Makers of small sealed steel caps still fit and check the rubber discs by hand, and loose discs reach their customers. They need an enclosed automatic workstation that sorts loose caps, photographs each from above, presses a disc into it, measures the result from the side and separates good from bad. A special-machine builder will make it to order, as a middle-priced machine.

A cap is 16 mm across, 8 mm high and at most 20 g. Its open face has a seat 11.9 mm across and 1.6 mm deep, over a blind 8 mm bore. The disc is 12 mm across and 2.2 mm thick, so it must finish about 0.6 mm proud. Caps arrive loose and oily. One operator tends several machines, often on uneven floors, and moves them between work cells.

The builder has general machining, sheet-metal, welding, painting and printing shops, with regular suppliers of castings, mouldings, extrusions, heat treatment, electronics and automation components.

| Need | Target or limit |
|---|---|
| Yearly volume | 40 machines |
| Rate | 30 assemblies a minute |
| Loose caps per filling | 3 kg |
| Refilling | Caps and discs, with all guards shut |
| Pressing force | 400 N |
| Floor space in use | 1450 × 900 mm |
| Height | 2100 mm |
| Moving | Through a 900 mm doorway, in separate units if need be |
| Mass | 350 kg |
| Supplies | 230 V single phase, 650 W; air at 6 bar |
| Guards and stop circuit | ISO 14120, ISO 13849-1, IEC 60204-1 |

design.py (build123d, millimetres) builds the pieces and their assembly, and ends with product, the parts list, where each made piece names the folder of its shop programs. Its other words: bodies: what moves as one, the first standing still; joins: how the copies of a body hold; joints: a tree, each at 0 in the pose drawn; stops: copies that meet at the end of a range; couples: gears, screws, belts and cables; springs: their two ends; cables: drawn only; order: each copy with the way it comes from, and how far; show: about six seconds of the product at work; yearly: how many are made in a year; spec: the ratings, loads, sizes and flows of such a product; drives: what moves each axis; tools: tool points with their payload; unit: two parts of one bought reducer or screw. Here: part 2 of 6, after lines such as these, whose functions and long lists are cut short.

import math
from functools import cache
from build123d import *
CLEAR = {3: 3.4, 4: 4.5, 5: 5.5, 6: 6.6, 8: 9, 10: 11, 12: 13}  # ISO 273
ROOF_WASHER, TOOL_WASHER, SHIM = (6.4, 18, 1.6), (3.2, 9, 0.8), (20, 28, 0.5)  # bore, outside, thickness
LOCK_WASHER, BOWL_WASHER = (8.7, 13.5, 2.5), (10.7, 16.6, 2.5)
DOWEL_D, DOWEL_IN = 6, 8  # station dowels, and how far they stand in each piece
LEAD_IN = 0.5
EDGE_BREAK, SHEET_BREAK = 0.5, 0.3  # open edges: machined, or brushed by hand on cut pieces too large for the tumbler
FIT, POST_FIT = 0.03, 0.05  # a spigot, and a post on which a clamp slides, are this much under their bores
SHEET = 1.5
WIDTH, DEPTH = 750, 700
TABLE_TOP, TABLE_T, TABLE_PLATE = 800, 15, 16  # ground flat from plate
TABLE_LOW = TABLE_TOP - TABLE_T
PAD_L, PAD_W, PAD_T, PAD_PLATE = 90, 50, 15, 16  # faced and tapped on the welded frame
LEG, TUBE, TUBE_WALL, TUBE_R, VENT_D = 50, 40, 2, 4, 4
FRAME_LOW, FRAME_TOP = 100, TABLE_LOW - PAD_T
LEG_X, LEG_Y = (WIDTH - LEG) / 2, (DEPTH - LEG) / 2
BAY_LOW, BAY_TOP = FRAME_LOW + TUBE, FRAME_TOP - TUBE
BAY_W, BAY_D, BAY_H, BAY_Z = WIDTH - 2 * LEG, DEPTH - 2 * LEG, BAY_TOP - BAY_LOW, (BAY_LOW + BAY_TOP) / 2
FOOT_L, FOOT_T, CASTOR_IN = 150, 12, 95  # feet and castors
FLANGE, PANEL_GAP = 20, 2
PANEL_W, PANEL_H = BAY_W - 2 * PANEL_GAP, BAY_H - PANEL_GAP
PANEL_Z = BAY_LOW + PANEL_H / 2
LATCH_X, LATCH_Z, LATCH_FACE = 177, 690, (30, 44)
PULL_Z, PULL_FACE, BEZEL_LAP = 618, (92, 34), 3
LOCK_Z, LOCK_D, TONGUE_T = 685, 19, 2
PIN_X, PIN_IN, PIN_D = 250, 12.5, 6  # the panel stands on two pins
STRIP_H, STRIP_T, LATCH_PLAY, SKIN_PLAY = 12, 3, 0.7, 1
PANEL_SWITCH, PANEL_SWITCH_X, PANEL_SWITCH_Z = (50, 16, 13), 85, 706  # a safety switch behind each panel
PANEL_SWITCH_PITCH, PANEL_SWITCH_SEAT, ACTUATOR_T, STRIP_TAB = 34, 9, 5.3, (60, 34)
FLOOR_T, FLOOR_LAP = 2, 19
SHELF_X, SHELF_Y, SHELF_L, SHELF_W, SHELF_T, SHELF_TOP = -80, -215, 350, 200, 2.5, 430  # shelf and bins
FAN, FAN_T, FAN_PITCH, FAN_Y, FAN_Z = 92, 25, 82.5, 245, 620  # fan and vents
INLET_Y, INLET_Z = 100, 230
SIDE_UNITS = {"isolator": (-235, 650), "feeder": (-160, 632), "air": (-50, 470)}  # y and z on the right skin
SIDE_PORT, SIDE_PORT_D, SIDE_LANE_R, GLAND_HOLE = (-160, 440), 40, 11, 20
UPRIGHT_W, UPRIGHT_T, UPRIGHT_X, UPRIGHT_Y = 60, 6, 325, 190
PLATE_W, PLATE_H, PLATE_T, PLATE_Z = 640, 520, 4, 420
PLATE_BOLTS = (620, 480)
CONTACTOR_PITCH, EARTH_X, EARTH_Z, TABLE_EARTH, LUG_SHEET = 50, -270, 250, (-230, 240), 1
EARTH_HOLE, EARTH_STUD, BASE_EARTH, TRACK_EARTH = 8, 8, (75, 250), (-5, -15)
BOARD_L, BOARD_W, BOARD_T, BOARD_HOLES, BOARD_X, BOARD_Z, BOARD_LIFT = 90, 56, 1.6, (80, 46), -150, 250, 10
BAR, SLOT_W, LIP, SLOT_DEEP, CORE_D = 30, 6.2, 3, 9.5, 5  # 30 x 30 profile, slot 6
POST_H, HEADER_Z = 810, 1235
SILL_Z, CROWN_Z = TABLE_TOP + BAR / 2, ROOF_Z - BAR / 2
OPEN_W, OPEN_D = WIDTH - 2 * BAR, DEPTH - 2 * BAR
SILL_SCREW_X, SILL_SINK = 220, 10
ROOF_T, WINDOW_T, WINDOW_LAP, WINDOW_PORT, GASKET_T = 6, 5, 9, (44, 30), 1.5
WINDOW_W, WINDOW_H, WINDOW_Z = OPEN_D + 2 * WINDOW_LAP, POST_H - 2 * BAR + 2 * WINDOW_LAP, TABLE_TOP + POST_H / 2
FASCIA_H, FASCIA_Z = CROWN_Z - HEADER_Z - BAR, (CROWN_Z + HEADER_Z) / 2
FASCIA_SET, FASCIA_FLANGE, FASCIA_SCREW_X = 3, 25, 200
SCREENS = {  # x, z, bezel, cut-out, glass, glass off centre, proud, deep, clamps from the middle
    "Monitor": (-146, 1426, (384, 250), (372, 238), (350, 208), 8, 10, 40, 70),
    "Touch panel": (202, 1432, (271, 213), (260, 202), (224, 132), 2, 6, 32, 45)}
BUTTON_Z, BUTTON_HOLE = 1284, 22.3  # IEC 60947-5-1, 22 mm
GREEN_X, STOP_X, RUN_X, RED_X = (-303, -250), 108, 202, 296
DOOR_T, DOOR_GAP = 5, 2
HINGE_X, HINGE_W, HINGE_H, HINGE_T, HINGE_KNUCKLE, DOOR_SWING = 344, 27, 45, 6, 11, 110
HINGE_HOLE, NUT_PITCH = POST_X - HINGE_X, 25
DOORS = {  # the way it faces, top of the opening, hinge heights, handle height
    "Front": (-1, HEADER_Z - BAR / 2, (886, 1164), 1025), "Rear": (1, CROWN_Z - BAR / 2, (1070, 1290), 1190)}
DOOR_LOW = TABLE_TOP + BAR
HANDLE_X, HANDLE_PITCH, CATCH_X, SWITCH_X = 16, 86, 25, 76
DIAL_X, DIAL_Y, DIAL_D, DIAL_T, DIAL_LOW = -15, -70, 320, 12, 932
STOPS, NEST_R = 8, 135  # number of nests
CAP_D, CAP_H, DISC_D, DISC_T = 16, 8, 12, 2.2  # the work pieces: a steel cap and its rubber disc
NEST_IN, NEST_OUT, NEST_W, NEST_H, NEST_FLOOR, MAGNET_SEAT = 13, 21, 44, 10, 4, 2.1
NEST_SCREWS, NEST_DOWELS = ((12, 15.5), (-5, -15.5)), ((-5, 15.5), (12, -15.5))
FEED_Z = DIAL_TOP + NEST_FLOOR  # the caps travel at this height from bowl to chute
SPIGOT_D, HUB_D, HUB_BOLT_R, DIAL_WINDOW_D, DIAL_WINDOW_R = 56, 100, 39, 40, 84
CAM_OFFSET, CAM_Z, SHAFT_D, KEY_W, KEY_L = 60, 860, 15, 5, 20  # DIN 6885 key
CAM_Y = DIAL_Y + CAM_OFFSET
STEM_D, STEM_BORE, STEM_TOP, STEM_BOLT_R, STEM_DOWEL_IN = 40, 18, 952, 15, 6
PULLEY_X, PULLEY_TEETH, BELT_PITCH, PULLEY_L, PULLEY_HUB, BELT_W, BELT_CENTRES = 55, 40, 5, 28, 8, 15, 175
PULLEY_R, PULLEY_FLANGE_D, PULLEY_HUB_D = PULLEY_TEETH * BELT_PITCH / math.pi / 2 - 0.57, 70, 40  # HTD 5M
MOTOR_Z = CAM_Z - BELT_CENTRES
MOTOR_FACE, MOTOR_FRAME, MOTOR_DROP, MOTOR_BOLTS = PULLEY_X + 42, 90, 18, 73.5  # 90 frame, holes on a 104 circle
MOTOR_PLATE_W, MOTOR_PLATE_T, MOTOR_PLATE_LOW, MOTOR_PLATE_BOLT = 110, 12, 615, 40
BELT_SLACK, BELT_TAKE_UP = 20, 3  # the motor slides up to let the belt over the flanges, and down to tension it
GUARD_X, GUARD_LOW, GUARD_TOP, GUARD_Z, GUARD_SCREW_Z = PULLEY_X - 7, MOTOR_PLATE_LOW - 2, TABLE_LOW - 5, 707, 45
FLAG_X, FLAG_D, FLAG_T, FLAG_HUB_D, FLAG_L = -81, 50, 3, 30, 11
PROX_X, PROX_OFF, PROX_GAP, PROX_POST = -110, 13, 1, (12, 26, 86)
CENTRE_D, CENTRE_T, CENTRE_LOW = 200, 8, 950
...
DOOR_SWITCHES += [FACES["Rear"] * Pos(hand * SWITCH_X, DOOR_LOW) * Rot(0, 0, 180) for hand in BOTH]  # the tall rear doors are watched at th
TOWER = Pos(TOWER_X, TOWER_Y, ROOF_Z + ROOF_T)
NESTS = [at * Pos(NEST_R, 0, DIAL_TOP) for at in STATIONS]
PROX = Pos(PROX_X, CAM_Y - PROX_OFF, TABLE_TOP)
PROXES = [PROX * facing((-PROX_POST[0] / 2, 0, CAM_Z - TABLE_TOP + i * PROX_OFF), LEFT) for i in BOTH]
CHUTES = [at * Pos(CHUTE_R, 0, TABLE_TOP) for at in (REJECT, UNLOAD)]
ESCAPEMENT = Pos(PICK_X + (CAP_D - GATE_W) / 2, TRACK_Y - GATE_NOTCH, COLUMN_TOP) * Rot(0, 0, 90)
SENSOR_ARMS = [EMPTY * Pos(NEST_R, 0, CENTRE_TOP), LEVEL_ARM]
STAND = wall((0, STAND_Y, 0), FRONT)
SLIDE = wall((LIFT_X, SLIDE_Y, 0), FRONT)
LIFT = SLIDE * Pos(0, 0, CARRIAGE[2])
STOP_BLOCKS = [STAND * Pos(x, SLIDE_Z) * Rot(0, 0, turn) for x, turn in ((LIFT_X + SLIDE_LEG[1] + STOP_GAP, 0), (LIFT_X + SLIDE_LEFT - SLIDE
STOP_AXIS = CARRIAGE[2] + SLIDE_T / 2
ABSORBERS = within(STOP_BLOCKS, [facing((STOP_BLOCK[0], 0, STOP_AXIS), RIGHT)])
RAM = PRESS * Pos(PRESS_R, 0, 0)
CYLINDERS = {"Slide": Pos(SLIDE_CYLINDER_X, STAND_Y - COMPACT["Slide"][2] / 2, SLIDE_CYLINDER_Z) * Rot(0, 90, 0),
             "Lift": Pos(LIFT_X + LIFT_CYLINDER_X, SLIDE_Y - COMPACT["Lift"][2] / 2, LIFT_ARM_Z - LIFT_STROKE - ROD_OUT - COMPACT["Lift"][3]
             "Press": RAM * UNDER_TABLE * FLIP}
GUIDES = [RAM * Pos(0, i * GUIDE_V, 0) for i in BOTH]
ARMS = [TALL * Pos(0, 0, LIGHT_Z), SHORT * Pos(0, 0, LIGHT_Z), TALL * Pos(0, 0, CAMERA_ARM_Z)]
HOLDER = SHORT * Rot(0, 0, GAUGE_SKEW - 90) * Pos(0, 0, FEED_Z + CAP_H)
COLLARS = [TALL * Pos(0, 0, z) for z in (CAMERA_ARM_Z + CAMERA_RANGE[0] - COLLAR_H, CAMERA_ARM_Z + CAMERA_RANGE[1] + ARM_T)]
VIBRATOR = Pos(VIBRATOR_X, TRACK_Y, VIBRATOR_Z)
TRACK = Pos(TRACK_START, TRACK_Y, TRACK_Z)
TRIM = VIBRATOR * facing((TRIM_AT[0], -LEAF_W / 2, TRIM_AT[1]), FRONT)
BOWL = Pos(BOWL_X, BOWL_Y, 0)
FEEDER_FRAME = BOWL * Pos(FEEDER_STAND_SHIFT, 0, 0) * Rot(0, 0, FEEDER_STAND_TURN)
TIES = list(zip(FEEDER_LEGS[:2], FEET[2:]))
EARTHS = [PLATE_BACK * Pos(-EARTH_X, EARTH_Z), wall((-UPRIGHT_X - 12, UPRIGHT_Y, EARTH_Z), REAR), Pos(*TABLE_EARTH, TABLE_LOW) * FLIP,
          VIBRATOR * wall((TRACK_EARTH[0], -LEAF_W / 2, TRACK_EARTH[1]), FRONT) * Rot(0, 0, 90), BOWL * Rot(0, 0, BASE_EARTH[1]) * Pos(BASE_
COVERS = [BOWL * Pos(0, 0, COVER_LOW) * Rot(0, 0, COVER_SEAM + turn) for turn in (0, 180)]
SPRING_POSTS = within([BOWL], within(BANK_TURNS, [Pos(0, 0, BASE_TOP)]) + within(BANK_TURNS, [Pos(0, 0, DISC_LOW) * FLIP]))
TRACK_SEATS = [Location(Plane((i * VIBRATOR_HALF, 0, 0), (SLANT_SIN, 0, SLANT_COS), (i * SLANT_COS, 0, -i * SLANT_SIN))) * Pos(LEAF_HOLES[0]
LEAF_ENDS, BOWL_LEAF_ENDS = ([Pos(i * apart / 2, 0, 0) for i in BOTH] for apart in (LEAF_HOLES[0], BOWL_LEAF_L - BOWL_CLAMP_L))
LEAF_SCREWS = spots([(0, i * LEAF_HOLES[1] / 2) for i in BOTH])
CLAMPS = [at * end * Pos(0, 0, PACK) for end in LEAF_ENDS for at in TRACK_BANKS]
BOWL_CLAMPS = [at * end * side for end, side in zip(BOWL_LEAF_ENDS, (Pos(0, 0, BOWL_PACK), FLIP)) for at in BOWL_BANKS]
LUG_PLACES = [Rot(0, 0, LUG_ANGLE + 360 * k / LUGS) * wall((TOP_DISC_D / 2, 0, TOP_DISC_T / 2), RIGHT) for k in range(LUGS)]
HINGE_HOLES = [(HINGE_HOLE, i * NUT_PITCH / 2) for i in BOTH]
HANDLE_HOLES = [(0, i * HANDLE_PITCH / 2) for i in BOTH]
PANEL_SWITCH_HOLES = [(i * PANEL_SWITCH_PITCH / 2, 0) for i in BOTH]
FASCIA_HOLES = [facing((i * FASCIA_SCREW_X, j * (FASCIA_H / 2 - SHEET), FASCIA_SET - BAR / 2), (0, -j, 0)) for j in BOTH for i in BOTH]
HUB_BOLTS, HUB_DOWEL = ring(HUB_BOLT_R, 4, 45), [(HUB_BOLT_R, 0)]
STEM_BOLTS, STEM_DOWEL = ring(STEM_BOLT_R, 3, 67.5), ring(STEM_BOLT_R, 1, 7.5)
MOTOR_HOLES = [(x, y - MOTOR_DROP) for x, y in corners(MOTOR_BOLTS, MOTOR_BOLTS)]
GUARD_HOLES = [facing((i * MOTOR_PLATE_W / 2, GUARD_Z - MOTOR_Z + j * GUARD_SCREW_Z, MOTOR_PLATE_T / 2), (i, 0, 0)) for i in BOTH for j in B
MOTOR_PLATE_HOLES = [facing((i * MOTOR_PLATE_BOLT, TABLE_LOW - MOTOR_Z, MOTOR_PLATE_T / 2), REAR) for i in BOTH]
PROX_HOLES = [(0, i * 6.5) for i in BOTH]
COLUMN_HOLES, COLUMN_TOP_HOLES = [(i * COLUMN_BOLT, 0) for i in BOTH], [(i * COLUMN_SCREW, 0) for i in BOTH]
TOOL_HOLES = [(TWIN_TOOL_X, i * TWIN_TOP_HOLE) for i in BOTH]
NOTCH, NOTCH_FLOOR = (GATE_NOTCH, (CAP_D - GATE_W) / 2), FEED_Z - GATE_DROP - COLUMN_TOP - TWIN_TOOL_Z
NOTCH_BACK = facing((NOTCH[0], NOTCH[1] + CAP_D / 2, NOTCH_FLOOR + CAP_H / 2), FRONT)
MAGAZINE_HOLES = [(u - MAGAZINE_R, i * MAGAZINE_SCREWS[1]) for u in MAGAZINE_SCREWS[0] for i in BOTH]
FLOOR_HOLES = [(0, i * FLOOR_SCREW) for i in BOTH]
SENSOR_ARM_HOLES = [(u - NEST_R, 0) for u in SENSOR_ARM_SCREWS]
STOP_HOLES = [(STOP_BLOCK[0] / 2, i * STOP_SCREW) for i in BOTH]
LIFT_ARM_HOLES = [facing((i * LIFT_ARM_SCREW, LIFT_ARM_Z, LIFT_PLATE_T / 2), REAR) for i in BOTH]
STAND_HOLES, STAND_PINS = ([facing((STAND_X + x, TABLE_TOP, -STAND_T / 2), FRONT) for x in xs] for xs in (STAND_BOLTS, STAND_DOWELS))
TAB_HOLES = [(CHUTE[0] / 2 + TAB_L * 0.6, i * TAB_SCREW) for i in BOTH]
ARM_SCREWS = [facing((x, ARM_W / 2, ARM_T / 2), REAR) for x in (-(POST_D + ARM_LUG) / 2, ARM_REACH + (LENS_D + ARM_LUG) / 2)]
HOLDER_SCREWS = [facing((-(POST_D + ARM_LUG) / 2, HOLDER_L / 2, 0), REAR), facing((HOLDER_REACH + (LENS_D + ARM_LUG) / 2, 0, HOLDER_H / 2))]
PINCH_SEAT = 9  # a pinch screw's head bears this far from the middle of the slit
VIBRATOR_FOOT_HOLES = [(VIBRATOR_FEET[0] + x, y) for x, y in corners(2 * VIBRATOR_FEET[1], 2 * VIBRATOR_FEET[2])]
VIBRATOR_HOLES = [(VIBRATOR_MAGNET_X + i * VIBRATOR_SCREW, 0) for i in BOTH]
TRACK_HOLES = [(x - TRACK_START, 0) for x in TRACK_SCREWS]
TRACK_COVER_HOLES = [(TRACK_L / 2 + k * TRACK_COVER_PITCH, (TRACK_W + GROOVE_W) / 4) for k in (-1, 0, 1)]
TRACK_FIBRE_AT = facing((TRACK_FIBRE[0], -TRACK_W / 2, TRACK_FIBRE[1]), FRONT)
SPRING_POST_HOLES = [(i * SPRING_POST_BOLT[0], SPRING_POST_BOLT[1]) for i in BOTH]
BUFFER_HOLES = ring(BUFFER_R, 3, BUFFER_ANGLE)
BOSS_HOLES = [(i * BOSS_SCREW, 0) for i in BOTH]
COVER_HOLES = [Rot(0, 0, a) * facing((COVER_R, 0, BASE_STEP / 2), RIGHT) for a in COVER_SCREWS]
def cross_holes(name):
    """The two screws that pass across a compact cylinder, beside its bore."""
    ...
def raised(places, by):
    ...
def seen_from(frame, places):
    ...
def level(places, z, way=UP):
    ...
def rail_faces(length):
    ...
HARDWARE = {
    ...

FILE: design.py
    "Slide cylinder screw": ("ISO4762 M4x40", within([CYLINDERS["Slide"]], cross_holes("Slide"))),
    "Lift cylinder screw": ("ISO4762 M3x35", within([CYLINDERS["Lift"]], cross_holes("Lift"))),
    "Slide rod screw": ("ISO4762 M4x16", [SLIDE * facing((SLIDE_LEG[1], SLIDE_CYLINDER_Z, -SLIDE_T / 2), RIGHT)]),
    "Lift arm screw": ("ISO4762 M3x14", level(within([LIFT], LIFT_ARM_HOLES) + [CYLINDERS["Lift"]], LIFT_ARM_Z + LIFT_ARM_T)),
    "Stop block screw": ("ISO4762 M4x25", within(STOP_BLOCKS, spots(STOP_HOLES, -STAND_T, DOWN))),
    "Absorber nut": ("ISO4035 M8x1", ABSORBERS),
    "Press cylinder screw": ("ISO4762 M6x30", within([RAM], spots(corners(PRESS_BOLTS, PRESS_BOLTS), TABLE_TOP))),
    "Bush screw": ("ISO4762 M5x16", within(GUIDES, spots(corners(BUSH_BOLTS, BUSH_BOLTS), TABLE_TOP + 3))),
    "Ram screw": ("ISO4762 M8x30", level([*GUIDES, RAM], YOKE_TOP - YOKE_T, DOWN) + level(GUIDES, CROSSHEAD_Z + YOKE_T)),
    "Punch screw": ("ISO4762 M6x25", level(NESTS[2:4], CROSSHEAD_Z + YOKE_T)),
    "Pinch screw": ("ISO4762 M5x20", raised(within(ARMS, ARM_SCREWS), PINCH_SEAT - ARM_W / 2) + [HOLDER * at * Pos(0, 0, PINCH_SEAT - across / 2) for at, across in zip(HOLDER_SCREWS, (HOLDER_L, HOLDER_H))]),
    "Collar set screw": ("ISO4026 M6x8", within(COLLARS, [facing((-POST_D / 2 - 8, 0, COLLAR_H / 2), LEFT)])),
    "Chute screw": ("ISO7380 M5x14", within(CHUTES, spots(TAB_HOLES, TAB_T))),
    "Leaf screw": ("ISO4762 M8x25", raised(within(CLAMPS, LEAF_SCREWS), CLAMP_T + LOCK_WASHER[2])),
    "Bowl leaf screw": ("ISO4762 M10x30", raised(BOWL_CLAMPS, BOWL_CLAMP_T + BOWL_WASHER[2])),
    "Track base screw": ("ISO4762 M6x30", level(within([VIBRATOR], spots(VIBRATOR_FOOT_HOLES)), TABLE_LOW, DOWN)),
    "Track magnet screw": ("ISO4762 M4x40", within([VIBRATOR], spots(VIBRATOR_HOLES, VIBRATOR_LEVELS[2] - VIBRATOR_SCREW_GRIP, DOWN))),
    "Track armature screw": ("ISO4762 M4x20", within([VIBRATOR], spots(VIBRATOR_HOLES, VIBRATOR_LEVELS[3] + 14))),
    "Trim screw": ("ISO4762 M8x25", raised([TRIM], TRIM_T)),
    "Track screw": ("ISO10642 M4x20", within([TRACK], spots(TRACK_HOLES, FEED_Z - TRACK_Z))),
    "Track cover screw": ("ISO7380 M3x8", within([TRACK], spots(TRACK_COVER_HOLES, TRACK_H + SHEET))),
    "Bowl buffer screw": ("ISO4762 M8x20", within([BOWL], spots(BUFFER_HOLES, FEEDER_STAND_TOP - FEEDER_STAND_T - LOCK_WASHER[2], DOWN))),
    "Base post screw": ("ISO4762 M8x60", within(SPRING_POSTS[:3], spots(SPRING_POST_HOLES, -BASE_H, DOWN))),
    "Disc post screw": ("ISO4762 M8x20", within(SPRING_POSTS[3:], spots(SPRING_POST_HOLES, 8.5 - TOP_DISC_T, DOWN))),
    "Bowl magnet screw": ("ISO4762 M6x25", within([BOWL], spots(corners(*MAGNET_BOLTS), MAGNET_LOW + MAGNET_FOOT))),
    "Magnet jack screw": ("ISO4026 M6x12", within([BOWL], spots(corners(*MAGNET_JACKS), BASE_TOP + 12))),
    "Bowl armature screw": ("ISO4762 M6x55", within([BOWL], spots(BOSS_HOLES, BOWL_LOW - 6.5))),
    "Cover screw": ("ISO7380 M4x8", raised(within(COVERS, COVER_HOLES), COVER_T)),
    "Centre bolt": ("ISO4762 M12x60", [BOWL * Pos(0, 0, BOWL_LOW + BOWL_FLOOR_T + CONE_H + SHEET)]),
    "Rim screw": ("ISO7380 M5x14", raised(within([BOWL * Pos(0, 0, DISC_LOW)], LUG_PLACES), LUG_T)),
}


def seats(*names):
    return [at for name in names for at in HARDWARE[name][1]]


LOCK_WASHERS, TOOL_WASHERS = raised(seats("Leaf screw", "Bowl buffer screw"), -LOCK_WASHER[2]), raised(seats("Gate screw", "Shuttle screw"), -TOOL_WASHER[2])
SLOT_NUTS = [Location(Plane(at.position, RIGHT, heading(at)))
             for at in raised(seats("Fascia screw"), -SHEET - LIP) + raised(seats("Lamp screw"), -2 - LIP) + raised(seats("Catch screw"), -12 - LIP)]
NUT_BARS = (within(HINGES, [Pos(HINGE_HOLE, 0, -LIP) * Rot(0, 0, 90)]) + within(HINGES, [Pos(-HINGE_HOLE, 0, -DOOR_T) * Rot(0, 0, 90)])
            + within(DOOR_SWITCHES, [Pos(0, LIP, -BAR / 2) * Rot(90, 0, 0)]))
FIBRES = [SENSOR_ARMS[0] * Pos(0, 0, SENSOR_ARM_T), ESCAPEMENT * facing((*NOTCH, TWIN_TOOL_Z), DOWN), TRACK * TRACK_FIBRE_AT, SENSOR_ARMS[1] * Pos(0, 0, SENSOR_ARM_T)]


# ================================================================ cabinet and feeder stand
def square_tube(side, length):
    with BuildPart() as tube:
        with BuildSketch():
            RectangleRounded(side, side, TUBE_R)
            RectangleRounded(side - 2 * TUBE_WALL, side - 2 * TUBE_WALL, TUBE_R - TUBE_WALL, mode=CUT)
        extrude(amount=length / 2, both=True)
        drill(VENT_D, 2 * TUBE_WALL, [facing((side / 2, 0, 0), RIGHT)])  # vents the welded hollow
    return tube.part


@cache
def make_cabinet_leg():
    return square_tube(LEG, FRAME_TOP - FRAME_LOW)


@cache
def make_cabinet_cross_rail():
    return square_tube(TUBE, BAY_W)


@cache
def make_cabinet_side_rail():
    return square_tube(TUBE, BAY_D)


@cache
def make_stand_leg():
    return square_tube(TUBE, FEEDER_STAND_TOP - FEEDER_STAND_T - FEEDER_STAND_LOW)


@cache
def make_stand_rail():
    return square_tube(TUBE, FEEDER_STAND - 2 * TUBE)


@cache
def make_foot_plate():
    with BuildPart() as plate:
        with BuildSketch():
            with Locations(((FOOT_L - LEG) / 2, 0)):
                RectangleRounded(FOOT_L, LEG, TUBE_R)
        extrude(amount=FOOT_T)
        drill(16, FOOT_T, spots([(0, 0)], FOOT_T))
        drill(12, FOOT_T, spots([(CASTOR_IN, 0)], FOOT_T))
    return plate.part


@cache
def make_stand_foot():
    """Reaches out from its leg to a castor, so that the feeder doesn't tip when it is rolled."""
    with BuildPart() as plate:
        with BuildSketch():
            SlotCenterPoint((FEEDER_FOOT_L / 2, 0), (FEEDER_FOOT_L, 0), FEEDER_FOOT_W)
        extrude(amount=FOOT_T)
        drill(16, FOOT_T, spots([(0, 0)], FOOT_T))
        drill(12, FOOT_T, spots([(FEEDER_FOOT_L, 0)], FOOT_T))
    return plate.part


@cache
def make_stand_top():
    with BuildPart() as plate:
        with BuildSketch():
            RectangleRounded(FEEDER_STAND, FEEDER_STAND, TUBE_R)
        extrude(amount=FEEDER_STAND_T)
        drill(CLEAR[8], FEEDER_STAND_T, level(seen_from(FEEDER_FRAME, seats("Bowl buffer screw")), FEEDER_STAND_T))
    return plate.part


def tie(leg, foot):
    """Its slot takes the stand's jack; its fork slides onto the cabinet's foot as the feeder is pushed in."""
    x, y, _ = foot.position - leg.position
    with BuildPart() as bar:
        with BuildSketch():
            SlotCenterPoint((x / 2, y / 2), (x, y), TIE_W)
            SlotCenterToCenter(2 * TIE_SET, TIE_SLOT, rotation=90, mode=CUT)
            SlotCenterPoint((x - TIE_W, y), (x + TIE_SET, y), TIE_SLOT, mode=CUT)
        extrude(amount=TIE_T)
    return bar.part


@cache
def front_tie_blank():
    return tie(*TIES[0])


@cache
def make_front_tie():
    with BuildPart() as bar:
        add(front_tie_blank())
        chamfer(rims(bar), SHEET_BREAK)
    return bar.part


@cache
def make_rear_tie():
    return tie(*TIES[1])


@cache
def make_table_pad():
    with BuildPart() as pad:
        with BuildSketch():
            RectangleRounded(PAD_L, PAD_W, TUBE_R)
        extrude(amount=PAD_T)
        drill(8, PAD_T, spots([(0, 0)], PAD_T))
    return pad.part


@cache
def make_cabinet_floor():
    with BuildPart() as floor:
        with BuildSketch():
            Rectangle(WIDTH - 2 * (TUBE - FLOOR_LAP), DEPTH - 2 * (TUBE - FLOOR_LAP))
            with GridLocations(2 * LEG_X, 2 * LEG_Y, 2, 2):
                RectangleRounded(LEG + 2, LEG + 2, TUBE_R, mode=CUT)
        extrude(amount=FLOOR_T)
    return floor.part


@cache
def make_upright():
    with BuildPart() as upright:
        block(-UPRIGHT_W / 2, UPRIGHT_W / 2, BAY_LOW + FLOOR_T - PLATE_Z, BAY_TOP - PLATE_Z, -UPRIGHT_T / 2, UPRIGHT_T / 2)
        drill(6, UPRIGHT_T, spots([(PLATE_BOLTS[0] / 2 - UPRIGHT_X, j * PLATE_BOLTS[1] / 2) for j in BOTH], UPRIGHT_T / 2))
        drill(4, UPRIGHT_T, spots([(-point(EARTHS[1])[0] - UPRIGHT_X, EARTH_Z - PLATE_Z)], UPRIGHT_T / 2))  # earths the frame
    return upright.part


@cache
def make_stop_strip():
    """The panel's latches and lock catch behind it; its tab carries the panel's safety switch."""
    with BuildPart() as strip:
        Box(2 * PIN_X, STRIP_H, STRIP_T, align=(Align.CENTER, Align.MAX, Align.MAX))
        with Locations((PANEL_SWITCH_X, 0)):
            Box(*STRIP_TAB, STRIP_T, align=(Align.CENTER, Align.MAX, Align.MAX))
        fillet(strip.edges().filter_by(Axis.Z).group_by(Axis.Y)[0], 4)
        drill(4, STRIP_T, within([Pos(PANEL_SWITCH_X, PANEL_SWITCH_Z - BAY_TOP)], spots(PANEL_SWITCH_HOLES)))
    return strip.part


def vents(at, length, rows):
    """Slots too narrow for a finger."""
    with BuildSketch() as slots:
        with Locations(at), GridLocations(0, 8, 1, rows):
            SlotOverall(length, 4)
    extrude(slots.sketch, amount=-SHEET, mode=CUT)


def brushed_skin(blank):
    """The mouths of its vents are broken on the outside."""
    with BuildPart() as skin:
        add(blank)
        mouths = skin.faces().sort_by(Axis.Z)[-1].inner_wires()
        chamfer([edge for mouth in mouths if len(mouth.edges()) > 1 for edge in mouth.edges()], SHEET_BREAK)
    return skin.part


@cache
def left_skin_blank():
    with BuildPart() as skin:
        tray(BAY_D - SKIN_PLAY, BAY_H, FLANGE)
        vents((-FAN_Y, FAN_Z - BAY_Z), 68, 10)
        drill(CLEAR[4], SHEET, seen_from(LEFT_SIDE * Pos(0, BAY_Z), seats("Fan screw")))
    return skin.part


@cache
def make_left_skin():
    return brushed_skin(left_skin_blank())


@cache
def right_skin_blank():
    with BuildPart() as skin:
        tray(BAY_D - SKIN_PLAY, BAY_H, FLANGE)
        vents((INLET_Y, INLET_Z - BAY_Z), 120, 8)
        drill(CLEAR[4], SHEET, level(seen_from(RIGHT_SIDE * Pos(0, BAY_Z), seats("Side unit screw")), 0))
        drill(SIDE_PORT_D, SHEET, spots([(SIDE_PORT[0], SIDE_PORT[1] - BAY_Z)]))
        drill(GLAND_HOLE, SHEET, spots([(SIDE_UNITS["isolator"][0], SIDE_UNITS["isolator"][1] - BAY_Z)]))
    return skin.part


@cache
def make_right_skin():
    return brushed_skin(right_skin_blank())


@cache
def make_access_panel():
    with BuildPart() as panel:
        tray(PANEL_W, PANEL_H, FLANGE)
        with BuildSketch():
            for z, (w, h) in ((LATCH_Z, LATCH_FACE), (PULL_Z, PULL_FACE)):
                with Locations(*[(i * LATCH_X, z - PANEL_Z) for i in BOTH]):
                    Rectangle(w - 2 * BEZEL_LAP, h - 2 * BEZEL_LAP)
            with Locations((0, LOCK_Z - PANEL_Z)):
                Circle(LOCK_D / 2 + 0.2)
        extrude(amount=-SHEET, mode=CUT)
        drill(PIN_D + 1, SHEET, [facing((i * PIN_X, -PANEL_H / 2, -PIN_IN), FRONT) for i in BOTH])
    return panel.part

@cache
def make_shelf():
    x, low, top = (SHELF_L - SHELF_T) / 2, SHELF_T / 2, SHELF_TOP - BAY_LOW - FLOOR_T - SHELF_T / 2
    with BuildPart() as shelf:
        section = [(-x - FLANGE, low), (-x, low), (-x, top), (x, top), (x, low), (x + FLANGE, low)]
        extrude(strip_section(section, SHELF_T, Plane.XZ), amount=SHELF_W / 2, both=True)
    return shelf.part


BOARD_FEET = within([BOARD], spots(corners(*BOARD_HOLES), -BOARD_LIFT))


@cache
def make_mounting_plate():
    frame = PLATE_BACK * Pos(0, PLATE_Z)
    with BuildPart() as plate:
        with BuildSketch():
            RectangleRounded(PLATE_W, PLATE_H, 5)
        extrude(amount=-PLATE_T)
        drill(CLEAR[6], PLATE_T, spots(corners(*PLATE_BOLTS)))
        drill(4, PLATE_T, level(seen_from(frame, seats("DIN rail screw", "Valve screw", "Computer screw")), 0))
        drill(3, PLATE_T, level(seen_from(frame, BOARD_FEET), 0))
        drill(4, PLATE_T, seen_from(frame, EARTHS[:1]))
    return plate.part


@cache
def make_light_board():
    """Switches the two ring lights for each exposure."""
    with BuildPart() as board:
        with BuildSketch():
            Rectangle(BOARD_L, BOARD_W)
            with Locations(*corners(*BOARD_HOLES)):
                Circle(1.6, mode=CUT)
        extrude(amount=BOARD_T)
    return board.part


DOWEL_HOLES, DOWEL_SLOTS = (level(seats("Station dowel")[k::2], 0) for k in (0, 1))


@cache
def table_blank():
    with BuildPart() as table:
        with BuildSketch():
            RectangleRounded(WIDTH, DEPTH, 2)
            for x, y, d in TABLE_PORTS.values():
                with Locations((x, y)):
                    Circle(d / 2, mode=CUT)
            with Locations((DIAL_X, DIAL_Y), *[point(at)[:2] for at in GUIDES]):
                Circle(GUIDE_D / 2 + 2, mode=CUT)
            with Locations(*[Pos(0, 0, -TABLE_TOP) * at for at in CHUTES]):
                RectangleRounded(CHUTE[0] + 2, CHUTE[1] + 2, CHUTE[3] + 1, mode=CUT)
            with Locations((PULLEY_X + (PULLEY_L - PULLEY_HUB) / 2, CAM_Y)):
                RectangleRounded(BELT_W + 8, 2 * PULLEY_R + 14, 4, mode=CUT)
        extrude(amount=-TABLE_T)
        countersink(8, TABLE_T, seen_from(ON_TABLE, seats("Table screw")))
        drill(CLEAR[8], TABLE_T, level(seats("Indexer screw", "Post screw"), 0))
        drill(CLEAR[6], TABLE_T, level(seats("Column screw", "Track base screw", "Motor plate screw", "Press cylinder screw"), 0))
        drill(CLEAR[5], TABLE_T, level(seats("Switch post screw"), 0))
        drill(6, TABLE_T, level(seats("Sill screw"), 0))
        drill(5, TABLE_T, level(seats("Bush screw", "Chute screw"), 0))
        drill(4, EARTH_HOLE, seen_from(ON_TABLE, EARTHS[2:3]))
    return table.part


@cache
def make_table():
    with BuildPart() as table:
        add(table_blank())
        chamfer(rims(table), EDGE_BREAK)
        drill(DOWEL_D, DOWEL_IN + 3, DOWEL_HOLES)
        dowel_slots(DOWEL_D, -DOWEL_IN - 1, DOWEL_HOLES, DOWEL_SLOTS)
    return table.part


# ================================================================ enclosure
@cache
def profile_section():
    face = BAR / 2
    half = [(SLOT_W / 2, face), (SLOT_W / 2, face - LIP), (7.5, face - LIP), (7.5, face - 5.5), (3.4, face - SLOT_DEEP)]
    with BuildSketch() as section:
        RectangleRounded(BAR, BAR, 2)
        with PolarLocations(0, 4):
            Polygon(*[(-x, y) for x, y in half], *half[::-1], align=None, mode=CUT)
        Circle(CORE_D / 2, mode=CUT)
        with GridLocations(22.6, 22.6, 2, 2):
            Circle(1.65, mode=CUT)
    return section.sketch


RAIL_THREAD, POST_THREAD = 18, 12


def profile_rail(length):
    with BuildPart() as rail:
        extrude(profile_section(), amount=length / 2, both=True)
        drill(6, RAIL_THREAD, rail_faces(length))
    return rail.part


KEY_HOLES = [facing((BAR / 2, 0, z - TABLE_TOP), RIGHT) for z in (SILL_Z, HEADER_Z, CROWN_Z)] + [facing((0, BAR / 2, z - TABLE_TOP), REAR) for z in (SILL_Z, CROWN_Z)]


@cache
def make_post():
    with BuildPart() as post:
        extrude(profile_section(), amount=POST_H)
        drill(6, POST_THREAD, spots([(0, 0)], POST_H))
        drill(CORE_D, BAR, KEY_HOLES)  # a hex key reaches the rails' end screws through these
    return post.part


@cache
def make_cross_rail():
    return profile_rail(OPEN_W)


@cache
def make_side_rail():
    return profile_rail(OPEN_D)


@cache
def make_sill_rail():
    with BuildPart() as rail:
        add(profile_rail(OPEN_W))
        counterbore(6, BAR, SILL_SINK, [facing((0, BAR / 2, i * SILL_SCREW_X), REAR) for i in BOTH])
    return rail.part


@cache
def make_left_window():
    with BuildPart() as window:
        Box(WINDOW_W, WINDOW_H, WINDOW_T)
    return window.part


@cache
def make_right_window():
    with BuildPart() as window:
        with BuildSketch():
            Rectangle(WINDOW_W, WINDOW_H)
            with Locations((TRACK_Y, TRACK_Z + (TRACK_H + SHEET) / 2 - WINDOW_Z)):
                RectangleRounded(*WINDOW_PORT, 6, mode=CUT)  # the track comes in here, with no room for a finger beside it
        extrude(amount=WINDOW_T / 2, both=True)
    return window.part


def magazine_section(play=0):
    with BuildSketch() as section:
        RectangleRounded(MAGAZINE_FOOT[0] + play, MAGAZINE_FOOT[1] + play, MAGAZINE_CORNER + play / 2)
    return section.sketch


@cache
def make_roof():
    with BuildPart() as roof:
        with BuildSketch():
            RectangleRounded(WIDTH, DEPTH, 2)
            with Locations(INSERT * Pos(MAGAZINE_R, 0)):
                add(magazine_section(2), mode=CUT)  # the disc magazine is changed through here with the doors shut
        extrude(amount=ROOF_T)
        drill(CLEAR[6] + 1, ROOF_T, level(seats("Roof screw"), ROOF_T))  # acrylic grows more than the frame
        drill(20.5, ROOF_T, level([TOWER], ROOF_T))
    return roof.part


@cache
def make_fascia():
    with BuildPart() as fascia:
        tray(OPEN_W - 1, FASCIA_H, FASCIA_FLANGE)
        with BuildSketch():
            for x, z, _, cut_out, *_ in SCREENS.values():
                with Locations((x, z - FASCIA_Z)):
                    Rectangle(*cut_out)
            with Locations(*[(x, BUTTON_Z - FASCIA_Z) for x in (*GREEN_X, STOP_X, RUN_X, RED_X)]):
                Circle(BUTTON_HOLE / 2)
        extrude(amount=-SHEET, mode=CUT)
        drill(CLEAR[5], SHEET, FASCIA_HOLES)
    return fascia.part


def door(side):
    """Its origin lies at the middle of the opening's sill; turned over, it is the other hand."""
    _, top, hinges, handle = DOORS[side]
    with BuildPart() as leaf:
        extrude(outline([(x, z - DOOR_LOW) for x, z in ((DOOR_GAP / 2, DOOR_LOW + DOOR_GAP), (OPEN_W / 2 - DOOR_GAP, DOOR_LOW + DOOR_GAP),
                                                        (OPEN_W / 2 - DOOR_GAP, top - DOOR_GAP), (DOOR_GAP / 2, top - DOOR_GAP))], 2), amount=DOOR_T / 2, both=True)
        holes = [(HINGE_X - x, z + y - DOOR_LOW) for z in hinges for x, y in HINGE_HOLES] + [(HANDLE_X, handle + y - DOOR_LOW) for _, y in HANDLE_HOLES]
        drill(CLEAR[5], DOOR_T, spots(holes, DOOR_T / 2))
    return leaf.part


@cache
def make_front_door():
    return door("Front")


@cache
def make_rear_door():
    return door("Rear")


# ================================================================ dial and its drive
DIAL_NEST_DOWELS = level(seen_from(DIAL, seats("Nest dowel")), DIAL_T)


@cache
def make_dial():
    with BuildPart() as dial:
        with BuildSketch():
            Circle(DIAL_D / 2)
            Circle(SPIGOT_D / 2, mode=CUT)
            with PolarLocations(DIAL_WINDOW_R, STOPS, 180 / STOPS):
                Circle(DIAL_WINDOW_D / 2, mode=CUT)
        extrude(amount=DIAL_T)
        counterbore(6, DIAL_T, 6.5, spots(HUB_BOLTS, DIAL_T))
        drill(DOWEL_D, DIAL_T, spots(HUB_DOWEL, DIAL_T))
        drill(5, DIAL_T, level(seen_from(DIAL, seats("Nest screw")), DIAL_T))
        drill(4, 8, DIAL_NEST_DOWELS)  # blind, so that no dowel can drop onto the anvil
    return dial.part


@cache
def make_nest():
    """Open outward, so that the side camera sees the cap and a finger can push it out."""
    with BuildPart() as nest:
        with BuildSketch():
            with Locations(((NEST_OUT - NEST_IN) / 2, 0)):
                RectangleRounded(NEST_IN + NEST_OUT, NEST_W, 3)
        extrude(amount=NEST_H)
        with BuildSketch(Plane.XY.offset(NEST_FLOOR)):
            with Locations((NEST_OUT / 2, 0)):
                SlotCenterToCenter(NEST_OUT, CAP_D + 0.2)
            Rectangle(2 * NEST_IN, FINGER_TONGUE + 2)
        extrude(amount=NEST_H, mode=CUT)
        counterbore(5, NEST_H, 5.5, spots(NEST_SCREWS, NEST_H))
        drill(4, NEST_H, spots(NEST_DOWELS[:1], NEST_H))
        dowel_slots(4, NEST_H, spots(NEST_DOWELS[:1]), spots(NEST_DOWELS[1:]))
        drill(6.1, MAGNET_SEAT, spots([(0, 0)], NEST_FLOOR))  # a magnet keeps the cap while the dial turns
    return nest.part


@cache
def make_centre_plate():
    with BuildPart() as plate:
        boss(CENTRE_D, CENTRE_T)
        drill(STEM_D, STEM_TOP - CENTRE_LOW, [FLIP])
        drill(STEM_BORE, CENTRE_T, spots([(0, 0)], CENTRE_T))
        drill(CLEAR[4], CENTRE_T, spots(STEM_BOLTS, CENTRE_T))
        drill(4, CENTRE_T, spots(STEM_DOWEL, CENTRE_T))  # a dowel clocks the ejectors to the nests
        drill(4, CENTRE_T, level(seen_from(DIAL, seats("Sensor arm screw")[:2]), CENTRE_T))
        countersink(4, CENTRE_T, level(seen_from(DIAL, seats("Ejector screw")), 0, DOWN))
    return plate.part


@cache
def make_ejector_finger():
    top, tip = TWIN_W / 2 - 1, FEED_Z + 1.5 - CENTRE_TOP - TWIN_W / 2
    half = [(FINGER_W / 2, top), (FINGER_W / 2, -top), (FINGER_TONGUE / 2, -top - 3), (FINGER_TONGUE / 2, tip)]
    with BuildPart() as finger:
        extrude(outline([(-x, y) for x, y in half] + half[::-1], 2), amount=FINGER_T, dir=UP)
        drill(CLEAR[4], FINGER_T, spots([(0, i * TWIN_FRONT_HOLE) for i in BOTH], FINGER_T))
    return finger.part


@cache
def make_sensor_arm():
    with BuildPart() as arm:
        with BuildSketch():
            with Locations(((SENSOR_ARM_SCREWS[0] - NEST_R) / 2, 0)):
                SlotCenterToCenter(NEST_R - SENSOR_ARM_SCREWS[0], SENSOR_ARM_W)
        extrude(amount=SENSOR_ARM_T)
        drill(CLEAR[4], SENSOR_ARM_T, spots(SENSOR_ARM_HOLES, SENSOR_ARM_T))
        drill(4, SENSOR_ARM_T, spots([(0, 0)], SENSOR_ARM_T))
    return arm.part


@cache
def make_motor_plate():
    with BuildPart() as plate:
        block(-MOTOR_PLATE_W / 2, MOTOR_PLATE_W / 2, MOTOR_PLATE_LOW - MOTOR_Z, TABLE_LOW - MOTOR_Z, 0, MOTOR_PLATE_T)
        with BuildSketch(Plane.XY.shift_origin((0, (BELT_SLACK - BELT_TAKE_UP) / 2))):
            SlotCenterToCenter(BELT_SLACK + BELT_TAKE_UP, 36, rotation=90)
            with Locations(*MOTOR_HOLES):
                SlotCenterToCenter(BELT_SLACK + BELT_TAKE_UP, CLEAR[8], rotation=90)
        extrude(amount=MOTOR_PLATE_T, mode=CUT)
        drill(6, 20, MOTOR_PLATE_HOLES)
        drill(4, 12, GUARD_HOLES)
    return plate.part


@cache
def make_belt_guard():
    """Its floor reaches under the motor plate, so that no finger gets to the belt."""
    x, deep = (MOTOR_PLATE_W + SHEET) / 2, MOTOR_FACE - GUARD_X - SHEET / 2
    low, top = GUARD_LOW - GUARD_Z, GUARD_TOP - GUARD_Z
    with BuildPart() as guard:
        extrude(strip_section([(-x, 0), (-x, deep), (x, deep), (x, 0)], SHEET, Plane.XZ.offset(-top)), amount=top - low - 2 * SHEET, dir=FRONT)
        extrude(strip_section([(low + SHEET / 2, 0), (low + SHEET / 2, deep), (top, deep)], SHEET, Plane.YZ), amount=x - 1.5 * SHEET, both=True)
        drill(CLEAR[4], SHEET, raised(within([Pos(0, MOTOR_Z - GUARD_Z)], GUARD_HOLES), SHEET))
    return guard.part


@cache
def make_cam_flag():
    """Its flat passes the upper switch, which starts the braking, and stops before the lower one, which it frees for 70 of the dwell's 90 degrees."""
    hub = FLAG_L - FLAG_T
    with BuildPart() as flag:
        turned([(SHAFT_D / 2, 0), (FLAG_HUB_D / 2 - LEAD_IN, 0), (FLAG_HUB_D / 2, LEAD_IN), (FLAG_HUB_D / 2, hub), (FLAG_D / 2, hub), (FLAG_D / 2, FLAG_L), (SHAFT_D / 2, FLAG_L)])
        block(FLAG_HUB_D / 2, FLAG_D, -FLAG_D, FLAG_D, hub, FLAG_L, CUT)
        drill(4, FLAG_HUB_D / 2, [facing((-FLAG_HUB_D / 2, 0, hub / 2), LEFT)])
    return flag.part


@cache
def make_switch_post():
    with BuildPart() as post:
        Box(*PROX_POST, align=LOW)
        drill(5, 13, spots(PROX_HOLES, 0, DOWN))
        drill(8, PROX_POST[0], seen_from(PROX, PROXES))
    return post.part


# ================================================================ escapement and disc shuttle
@cache
def make_column():
    with BuildPart() as column:
        Box(COLUMN_L, COLUMN_W, COLUMN_H, align=LOW)
        drill(6, 20, spots(COLUMN_HOLES, 0, DOWN))
        drill(DOWEL_D, DOWEL_IN + 3, spots(COLUMN_DOWELS, 0, DOWN))
        drill(4, 13, spots(COLUMN_TOP_HOLES, COLUMN_H))
    return column.part


@cache
def make_escapement_gate():
    """Takes the first cap in its notch, where a magnet holds it to the back wall; moved on, its flank holds the queue back."""
    with BuildPart() as gate:
        block(TWIN_PLATE[0], TWIN_PLATE[0] + GATE_L, -GATE_W / 2, GATE_W / 2, 0, GATE_T)
        fillet(gate.edges().filter_by(Axis.Z), 1)
        with BuildSketch(Plane.XY.offset(NOTCH_FLOOR)):
            with Locations((NOTCH[0], NOTCH[1] - NOTCH_W / 2)):
                SlotCenterToCenter(CAP_D, NOTCH_W, rotation=90)
        extrude(amount=GATE_T, mode=CUT)
        drill(TOOL_HOLE, GATE_T, spots(TOOL_HOLES, GATE_T))
        drill(4, NOTCH_FLOOR, spots([NOTCH], NOTCH_FLOOR))
        drill(GATE_MAGNET_BORE, GATE_MAGNET_SEAT + 1, raised([NOTCH_BACK], 1))
    return gate.part


@cache
def make_shuttle_bed():
    """Its origin lies over the column. A disc slides along its top into the funnel, and the setter pushes it through the lip."""
    frame = INSERT * Pos(SHUTTLE_COLUMN_R, 0, COLUMN_TOP)
    (near, far), tail, top = BED_RISER, SHUTTLE_R + TWIN_BASE + PUSH_STROKE, BED_TOP - COLUMN_TOP
    side = [(near, COLUMN_TOP), (tail, COLUMN_TOP), (tail, BED_SEAT), (far, BED_SEAT), (far, BED_TOP), (BED_NOSE, BED_TOP), (BED_NOSE, BED_LIP), (near, BED_LIP)]
    with BuildPart() as bed:
        extrude(outline([(u - SHUTTLE_COLUMN_R, z - COLUMN_TOP) for u, z in side], plane=Plane.XZ), amount=BED_W / 2, both=True)
        with Locations((MAGAZINE_R - SHUTTLE_COLUMN_R, 0, top)):
            Box(MAGAZINE_FOOT[0] + 2 * MAGAZINE_PLAY, BED_W, MAGAZINE_FLOOR_T - MAGAZINE_STEP, align=HIGH, mode=CUT)
        with Locations((NEST_R - SHUTTLE_COLUMN_R, 0, top)):
            CounterSinkHole(GRIP_HOLE / 2, CHANNEL_W / 2, BED_TOP - BED_LIP, 90)
        drill(4, 12, level(seen_from(frame, seats("Magazine screw")), top))
        drill(4, 11, raised(seen_from(frame, seats("Sensor arm screw")[2:]), -SENSOR_ARM_T))
        drill(4, 13, level(seen_from(frame, seats("Twin cylinder screw")[2:]), BED_SEAT - COLUMN_TOP))
        counterbore(4, BED_SEAT - COLUMN_TOP, BED_SEAT - COLUMN_TOP - 10.5, spots(COLUMN_TOP_HOLES, BED_SEAT - COLUMN_TOP))
    return bed.part


@cache
def make_shuttle():
    """Drawn back, its nose is clear of the magazine; at full stroke it has pushed a disc over the nest."""
    nose = SHUTTLE_R - PUSH_STROKE - NEST_R - DISC_D / 2
    with BuildPart() as blade:
        side = [(TWIN_PLATE[0], SHUTTLE_TAIL / 2), (TWIN_PLATE[1], SHUTTLE_TAIL / 2), (TWIN_PLATE[1] + 2, SHUTTLE_W / 2), (nose, SHUTTLE_W / 2)]
        extrude(outline([(x, -y) for x, y in side] + side[::-1], 1), amount=SHUTTLE_T, dir=UP)
        drill(TOOL_HOLE, SHUTTLE_T, spots(TOOL_HOLES, SHUTTLE_T))
    return blade.part


@cache
def make_magazine_block():
    """Roofs the disc's way, and holds the magazine's foot in its window."""
    nose, tail, nest = (u - MAGAZINE_R for u in (BED_NOSE, BED_RISER[1], NEST_R))
    with BuildPart() as holder:
        block(nose, tail, -BED_W / 2, BED_W / 2, 0, MAGAZINE_H)
        extrude(magazine_section(MAGAZINE_PLAY), amount=MAGAZINE_H, mode=CUT)
        chamfer(holder.faces().sort_by(Axis.Z)[-1].inner_wires()[0].edges(), MAGAZINE_LEAD)
        with BuildSketch():
            SlotCenterPoint(((nest + tail) / 2, 0), (tail, 0), CHANNEL_W)
        extrude(amount=CHANNEL_H, mode=CUT)
        drill(SETTER_HOLE, MAGAZINE_H, spots([(nest, 0)], MAGAZINE_H))
        countersink(4, MAGAZINE_H, spots(MAGAZINE_HOLES, MAGAZINE_H))
    return holder.part


# The magazine is filled on the bench and changed whole; its floor keeps the stack in. The discs in it aren't drawn
TUBE_SEAT, TUBE_BORE = MAGAZINE_TUBE[0] + 0.1, MAGAZINE_TUBE[0] - 2 * MAGAZINE_TUBE[1]


@cache
def make_magazine_foot():
    long, _, high = MAGAZINE_FOOT
    with BuildPart() as foot:
        extrude(magazine_section(), amount=high)
        Box(long, CHANNEL_W, GATE_H, align=LOW, mode=CUT)  # one disc passes at a time
        drill(TUBE_BORE, high, spots([(0, 0)], high))
        drill(TUBE_SEAT, MAGAZINE_SOCKET, spots([(0, 0)], high))
        drill(3, 8, spots(FLOOR_HOLES, 0, DOWN))
    return foot.part


@cache
def make_magazine_floor():
    with BuildPart() as floor:
        extrude(magazine_section(-MAGAZINE_PLAY), amount=-MAGAZINE_FLOOR_T)
        countersink(3, MAGAZINE_FLOOR_T, spots(FLOOR_HOLES, -MAGAZINE_FLOOR_T, DOWN))
    return floor.part


@cache
def make_magazine_collar():
    """Fills the roof's window, and steadies the tube."""
    with BuildPart() as collar:
        extrude(magazine_section(), amount=MAGAZINE_FOOT[2] / 2, both=True)
        drill(TUBE_SEAT, MAGAZINE_FOOT[2], spots([(0, 0)], MAGAZINE_FOOT[2] / 2))
    return collar.part


@cache
def make_magazine_tube():
    d, _, length = MAGAZINE_TUBE
    with BuildPart() as tube:
        boss(d, length)
        boss(TUBE_BORE, length, mode=CUT)
    return tube.part


# ================================================================ transfer
STAND_ORIGIN, SLIDE_ORIGIN, LIFT_ORIGIN = STAND * Pos(STAND_X, TABLE_TOP), SLIDE * Pos(0, SLIDE_Z), LIFT * Pos(0, LIFT_Z)
ARM_ORIGIN = Pos(LIFT_X, SLIDE_Y - CARRIAGE[2] - LIFT_PLATE_T / 2, LIFT_ARM_Z)
CUP = Pos(PICK_X, DIAL_Y, LIFT_ARM_Z)


@cache
def make_transfer_stand():
    with BuildPart() as stand:
        block(0, STAND_L, 0, STAND_H, -STAND_T, 0)
        drill(3, 9, level(seen_from(STAND_ORIGIN, seats("Guide rail screw")[:4]), 0))
        drill(4, STAND_T, level(seen_from(STAND_ORIGIN, seats("Slide cylinder screw")), 0))
        drill(CLEAR[4], STAND_T, level(seen_from(STAND_ORIGIN, seats("Stop block screw")), 0))
        drill(6, 20, seen_from(STAND_ORIGIN, within([STAND], STAND_HOLES)))
        drill(DOWEL_D, DOWEL_IN + 3, seen_from(STAND_ORIGIN, within([STAND], STAND_PINS)))
    return stand.part


@cache
def make_slide_plate():
    toe = SLIDE_CYLINDER_Z - 8
    shape = [(SLIDE_LEFT, SLIDE_LOW), (SLIDE_LEG[0], SLIDE_LOW), (SLIDE_LEG[0], toe), (SLIDE_LEG[1], toe), (SLIDE_LEG[1], SLIDE_TOP), (SLIDE_LEFT, SLIDE_TOP)]
    with BuildPart() as plate:
        extrude(outline([(x, z - SLIDE_Z) for x, z in shape], 3.5), amount=SLIDE_T, dir=DOWN)
        counterbore(3, SLIDE_T, SLIDE_T - 5, level(seen_from(SLIDE_ORIGIN, seats("Carriage screw")[:4]), 0))
        drill(3, SLIDE_T, level(seen_from(SLIDE_ORIGIN, seats("Guide rail screw")[4:] + seats("Lift cylinder screw")), 0))
        drill(CLEAR[4], SLIDE_LEG[1] - SLIDE_LEG[0], seen_from(SLIDE_ORIGIN, seats("Slide rod screw")))
    return plate.part


@cache
def make_lift_plate():
    with BuildPart() as plate:
        block(-LIFT_PLATE_W / 2, LIFT_PLATE_W / 2, LIFT_PLATE_LOW - LIFT_Z, LIFT_ARM_Z - LIFT_Z, 0, LIFT_PLATE_T)
        counterbore(3, LIFT_PLATE_T, LIFT_PLATE_T - 5, level(seen_from(LIFT_ORIGIN, seats("Carriage screw")[4:]), LIFT_PLATE_T))
        drill(3, 10, within([Pos(0, -LIFT_Z)], LIFT_ARM_HOLES))
    return plate.part


@cache
def make_lift_arm():
    (x, y, _), end, edge = point(ARM_ORIGIN.inverse() * CUP), LIFT_CYLINDER_X + 8, 7
    shape = [(x - edge, y - edge), (x + edge, y - edge), (-edge, -edge), (end, -edge), (end, edge), (-3 * edge, edge), (x - edge, y + edge)]
    with BuildPart() as arm:
        extrude(outline(shape, 5), amount=LIFT_ARM_T, dir=UP)
        drill(5, LIFT_ARM_T, spots([(x, y)], LIFT_ARM_T))
        drill(CLEAR[3], LIFT_ARM_T, seen_from(ARM_ORIGIN, seats("Lift arm screw")))
    return arm.part


@cache
def make_stop_block():
    thick, high, wide = STOP_BLOCK
    with BuildPart() as stop:
        block(0, thick, -wide / 2, wide / 2, 0, high)
        drill(4, 13, spots(STOP_HOLES, 0, DOWN))
        drill(8, thick, [facing((thick, 0, STOP_AXIS), RIGHT)])
    return stop.part


# ================================================================ press
def round_bar(d, length, threads):
    """Chamfered at both ends, and tapped M8 at those named."""
    with BuildPart() as bar:
        boss(d, length)
        chamfer(bar.edges().filter_by(GeomType.CIRCLE), 2 * LEAD_IN)
        drill(8, BAR_THREAD, [facing((0, 0, length if way == UP else 0), way) for way in threads])
    return bar.part


BAR_THREAD, GUIDE_L = 20, CROSSHEAD_Z - YOKE_TOP + 2 * GUIDE_SEAT


@cache
def make_guide_rod():
    return round_bar(GUIDE_D, GUIDE_L, (DOWN, UP))


@cache
def make_anvil():
    return round_bar(ANVIL_D, ANVIL_H, (DOWN,))


GUIDE_HOLES = [(0, i * GUIDE_V) for i in BOTH]


@cache
def make_yoke():
    with BuildPart() as yoke:
        with BuildSketch():
            SlotCenterToCenter(2 * GUIDE_V, YOKE_W, rotation=90)
        extrude(amount=-YOKE_T)
        drill(GUIDE_D, GUIDE_SEAT, spots(GUIDE_HOLES))
        drill(CLEAR[8], YOKE_T, spots([*GUIDE_HOLES, (0, 0)]))
    return yoke.part


@cache
def make_crosshead():
    """Carries the setter over the disc's station, and the punch over the next."""
    tools, r = [point(at)[:2] for at in seen_from(RAM, NESTS[2:4])], YOKE_W / 2
    (setter_x, setter_y), (reach, _) = tools
    shape = [(r, -GUIDE_V - r), (r, GUIDE_V + r), (-r, GUIDE_V + r), (reach - r, r), (setter_x - r, setter_y), (setter_x - r, setter_y - r), (setter_x, setter_y - r)]
    with BuildPart() as head:
        extrude(outline(shape, 12), amount=YOKE_T, dir=UP)
        drill(GUIDE_D, GUIDE_SEAT, spots(GUIDE_HOLES, 0, DOWN))
        drill(CLEAR[8], YOKE_T, spots(GUIDE_HOLES, 0, DOWN))
        drill(*PUNCH_SPIGOT, spots(tools, 0, DOWN))
        drill(CLEAR[6], YOKE_T, spots(tools, 0, DOWN))
    return head.part


PUNCH_COLLAR, PUNCH_THREAD = (18, 12), 16
SPIGOT_R, SPIGOT_TOP, NOSE_R = (PUNCH_SPIGOT[0] - FIT) / 2, PUNCH_SPIGOT[1] - LEAD_IN, DISC_D / 2 - 0.2
PUNCH_SECTION = [(0, -PUNCH_L), (NOSE_R - LEAD_IN, -PUNCH_L), (NOSE_R, LEAD_IN - PUNCH_L), (NOSE_R, -PUNCH_COLLAR[1] - 3), (PUNCH_COLLAR[0] / 2, -PUNCH_COLLAR[1]),
                 (PUNCH_COLLAR[0] / 2, 0), (SPIGOT_R, 0), (SPIGOT_R, SPIGOT_TOP - LEAD_IN), (SPIGOT_R - LEAD_IN, SPIGOT_TOP), (0, SPIGOT_TOP)]


@cache
def make_punch():
    with BuildPart() as punch:
        turned(PUNCH_SECTION)
        drill(6, PUNCH_THREAD, spots([(0, 0)], SPIGOT_TOP))
    return punch.part


SETTER_SECTION = [(0, -SETTER_L), (SETTER_D / 2 - LEAD_IN, -SETTER_L), (SETTER_D / 2, LEAD_IN - SETTER_L), (SETTER_D / 2, -2 * LEAD_IN), (SPIGOT_R, -LEAD_IN),
                  (SPIGOT_R, PUNCH_SPIGOT[1] - LEAD_IN), (SPIGOT_R - LEAD_IN, PUNCH_SPIGOT[1]), (0, PUNCH_SPIGOT[1])]


@cache
def make_setter():
    """Pushes the disc flat through the bed's lip, and starts it in the cap's seat."""
    with BuildPart() as setter:
        turned(SETTER_SECTION)
        drill(6, PUNCH_THREAD, spots([(0, 0)], PUNCH_SPIGOT[1]))
    return setter.part


# ================================================================ cameras and chutes
@cache
def make_tall_post():
    return round_bar(POST_D - POST_FIT, TALL_POST, (DOWN,))


@cache
def make_short_post():
    return round_bar(POST_D - POST_FIT, SHORT_POST, (DOWN,))


def pinch_hole(at, across):
    """Counterbored on the near side of a slit, and tapped M5 on the far side."""
    drill(5, across, [at])
    counterbore(5, across / 2, across / 2 - PINCH_SEAT, [at])


ARM_ENDS = (-POST_D / 2 - ARM_LUG, ARM_REACH + LENS_D / 2 + ARM_LUG)
HOLDER_ENDS = (ARM_ENDS[0], HOLDER_REACH + LENS_D / 2 + ARM_LUG)


@cache
def clamp_arm_blank():
    with BuildPart() as arm:
        block(*ARM_ENDS, -ARM_W / 2, ARM_W / 2, 0, ARM_T)
        fillet(arm.edges().filter_by(Axis.Z), 2)
        drill(POST_D, ARM_T, spots([(0, 0)], ARM_T))
        drill(LENS_D, ARM_T, spots([(ARM_REACH, 0)], ARM_T))
        for at in ARM_SCREWS:
            pinch_hole(at, ARM_W)
    return arm.part


@cache
def make_clamp_arm():
    with BuildPart() as arm:
        add(clamp_arm_blank())
        block(ARM_ENDS[0], 0, -SLIT / 2, SLIT / 2, 0, ARM_T, CUT)
        block(ARM_REACH, ARM_ENDS[1], -SLIT / 2, SLIT / 2, 0, ARM_T, CUT)
    return arm.part


@cache
def lens_holder_blank():
    with BuildPart() as holder:
        block(*HOLDER_ENDS, -HOLDER_L / 2, HOLDER_L / 2, -HOLDER_H / 2, HOLDER_H / 2)
        drill(POST_D, HOLDER_H, spots([(0, 0)], HOLDER_H / 2))
        drill(LENS_D, HOLDER_L, [facing((HOLDER_REACH, HOLDER_L / 2, 0), REAR)])
        for at, across in zip(HOLDER_SCREWS, (HOLDER_L, HOLDER_H)):
            pinch_hole(at, across)
    return holder.part


@cache
def make_lens_holder():
    with BuildPart() as holder:
        add(lens_holder_blank())
        block(HOLDER_ENDS[0], 0, -SLIT / 2, SLIT / 2, -HOLDER_H / 2, HOLDER_H / 2, CUT)
        block(HOLDER_REACH, HOLDER_ENDS[1], -HOLDER_L / 2, HOLDER_L / 2, -SLIT / 2, SLIT / 2, CUT)
    return holder.part


@cache
def make_chute():
    across, wide, thickness, r = CHUTE
    with BuildPart() as chute:
        with BuildSketch(Plane.XY.offset(CHUTE_LOW - TABLE_TOP)):
            RectangleRounded(across, wide, r)
            RectangleRounded(across - 2 * thickness, wide - 2 * thickness, r - thickness, mode=CUT)
        extrude(amount=CHUTE_TOP - CHUTE_LOW + across)
        split(bisect_by=Plane(Pos(0, 0, CHUTE_TOP - TABLE_TOP) * Rot(0, -CHUTE_MITRE, 0)), keep=Keep.BOTTOM)
    return chute.part

@cache
def make_chute_tab():
    with BuildPart() as tab:
        block(CHUTE[0] / 2, CHUTE[0] / 2 + TAB_L, -TAB_SCREW - 10, TAB_SCREW + 10, 0, TAB_T)
        fillet(tab.edges().filter_by(Axis.Z).group_by(Axis.X)[-1], 5)
        drill(CLEAR[5], TAB_T, spots(TAB_HOLES, TAB_T))
    return tab.part


# ================================================================ spring banks and linear feeder
def spring_plate(length, width, t, screw, holes):
    """A leaf, or a spacer or clamp at its end."""
    with BuildPart() as plate:
        with BuildSketch():
            RectangleRounded(length, width, 2)
        extrude(amount=t)
        drill(CLEAR[screw], t, raised(holes, t))
    return plate.part


@cache
def make_leaf():
    return spring_plate(LEAF_L, LEAF_W, LEAF_T, 8, within(LEAF_ENDS, LEAF_SCREWS))


@cache
def make_leaf_spacer():
    return spring_plate(CLAMP_L, LEAF_W, SPACER_T, 8, LEAF_SCREWS)


@cache
def make_leaf_clamp():
    return spring_plate(CLAMP_L, LEAF_W, CLAMP_T, 8, LEAF_SCREWS)


@cache
def make_bowl_leaf():
    return spring_plate(BOWL_LEAF_L, BOWL_LEAF_W, BOWL_LEAF_T, 10, BOWL_LEAF_ENDS)


@cache
def make_bowl_leaf_spacer():
    return spring_plate(BOWL_CLAMP_L, BOWL_LEAF_W, SPACER_T, 10, spots([(0, 0)]))


@cache
def make_bowl_leaf_clamp():
    return spring_plate(BOWL_CLAMP_L, BOWL_LEAF_W, BOWL_CLAMP_T, 10, spots([(0, 0)]))


LEAF_THREAD = 20


def slanted(side, z):
    return side * VIBRATOR_HALF + z * SLANT_TAN, z


@cache
def make_track_base():
    """Screwed hard to the table, so that the track can neither pitch nor lean."""
    (low, shoulder, seat, *_), knee = VIBRATOR_LEVELS, slanted(1, VIBRATOR_KNEE)
    shape = [slanted(-1, low), (knee[0], low), knee, slanted(1, shoulder), (VIBRATOR_MAGNET_X + 20, seat), (VIBRATOR_MAGNET_X - 26, seat), slanted(-1, shoulder)]
    with BuildPart() as base:
        extrude(outline(shape, plane=Plane.XZ), amount=LEAF_W / 2, both=True)
        drill(8, LEAF_THREAD, within(TRACK_SEATS, within(LEAF_ENDS[:1], LEAF_SCREWS)))
        drill(6, 20, spots(VIBRATOR_FOOT_HOLES, low, DOWN))
        counterbore(4, seat - low, seat - low - VIBRATOR_SCREW_GRIP, spots(VIBRATOR_HOLES, low, DOWN))
        drill(8, 18, seen_from(VIBRATOR, [TRIM]))
        drill(4, EARTH_HOLE, seen_from(VIBRATOR, EARTHS[3:4]))
    return base.part


@cache
def make_track_bar():
    *_, low, top = VIBRATOR_LEVELS
    with BuildPart() as bar:
        extrude(outline([slanted(-1, low), slanted(1, low), slanted(1, top), slanted(-1, top)], plane=Plane.XZ), amount=LEAF_W / 2, both=True)
        drill(8, LEAF_THREAD, within(TRACK_SEATS, within(LEAF_ENDS[1:], LEAF_SCREWS)))
        counterbore(4, top - low, top - low - 14, spots(VIBRATOR_HOLES, top))
        drill(4, 14, spots([(x - VIBRATOR_X, 0) for x in TRACK_SCREWS], top))
    return bar.part
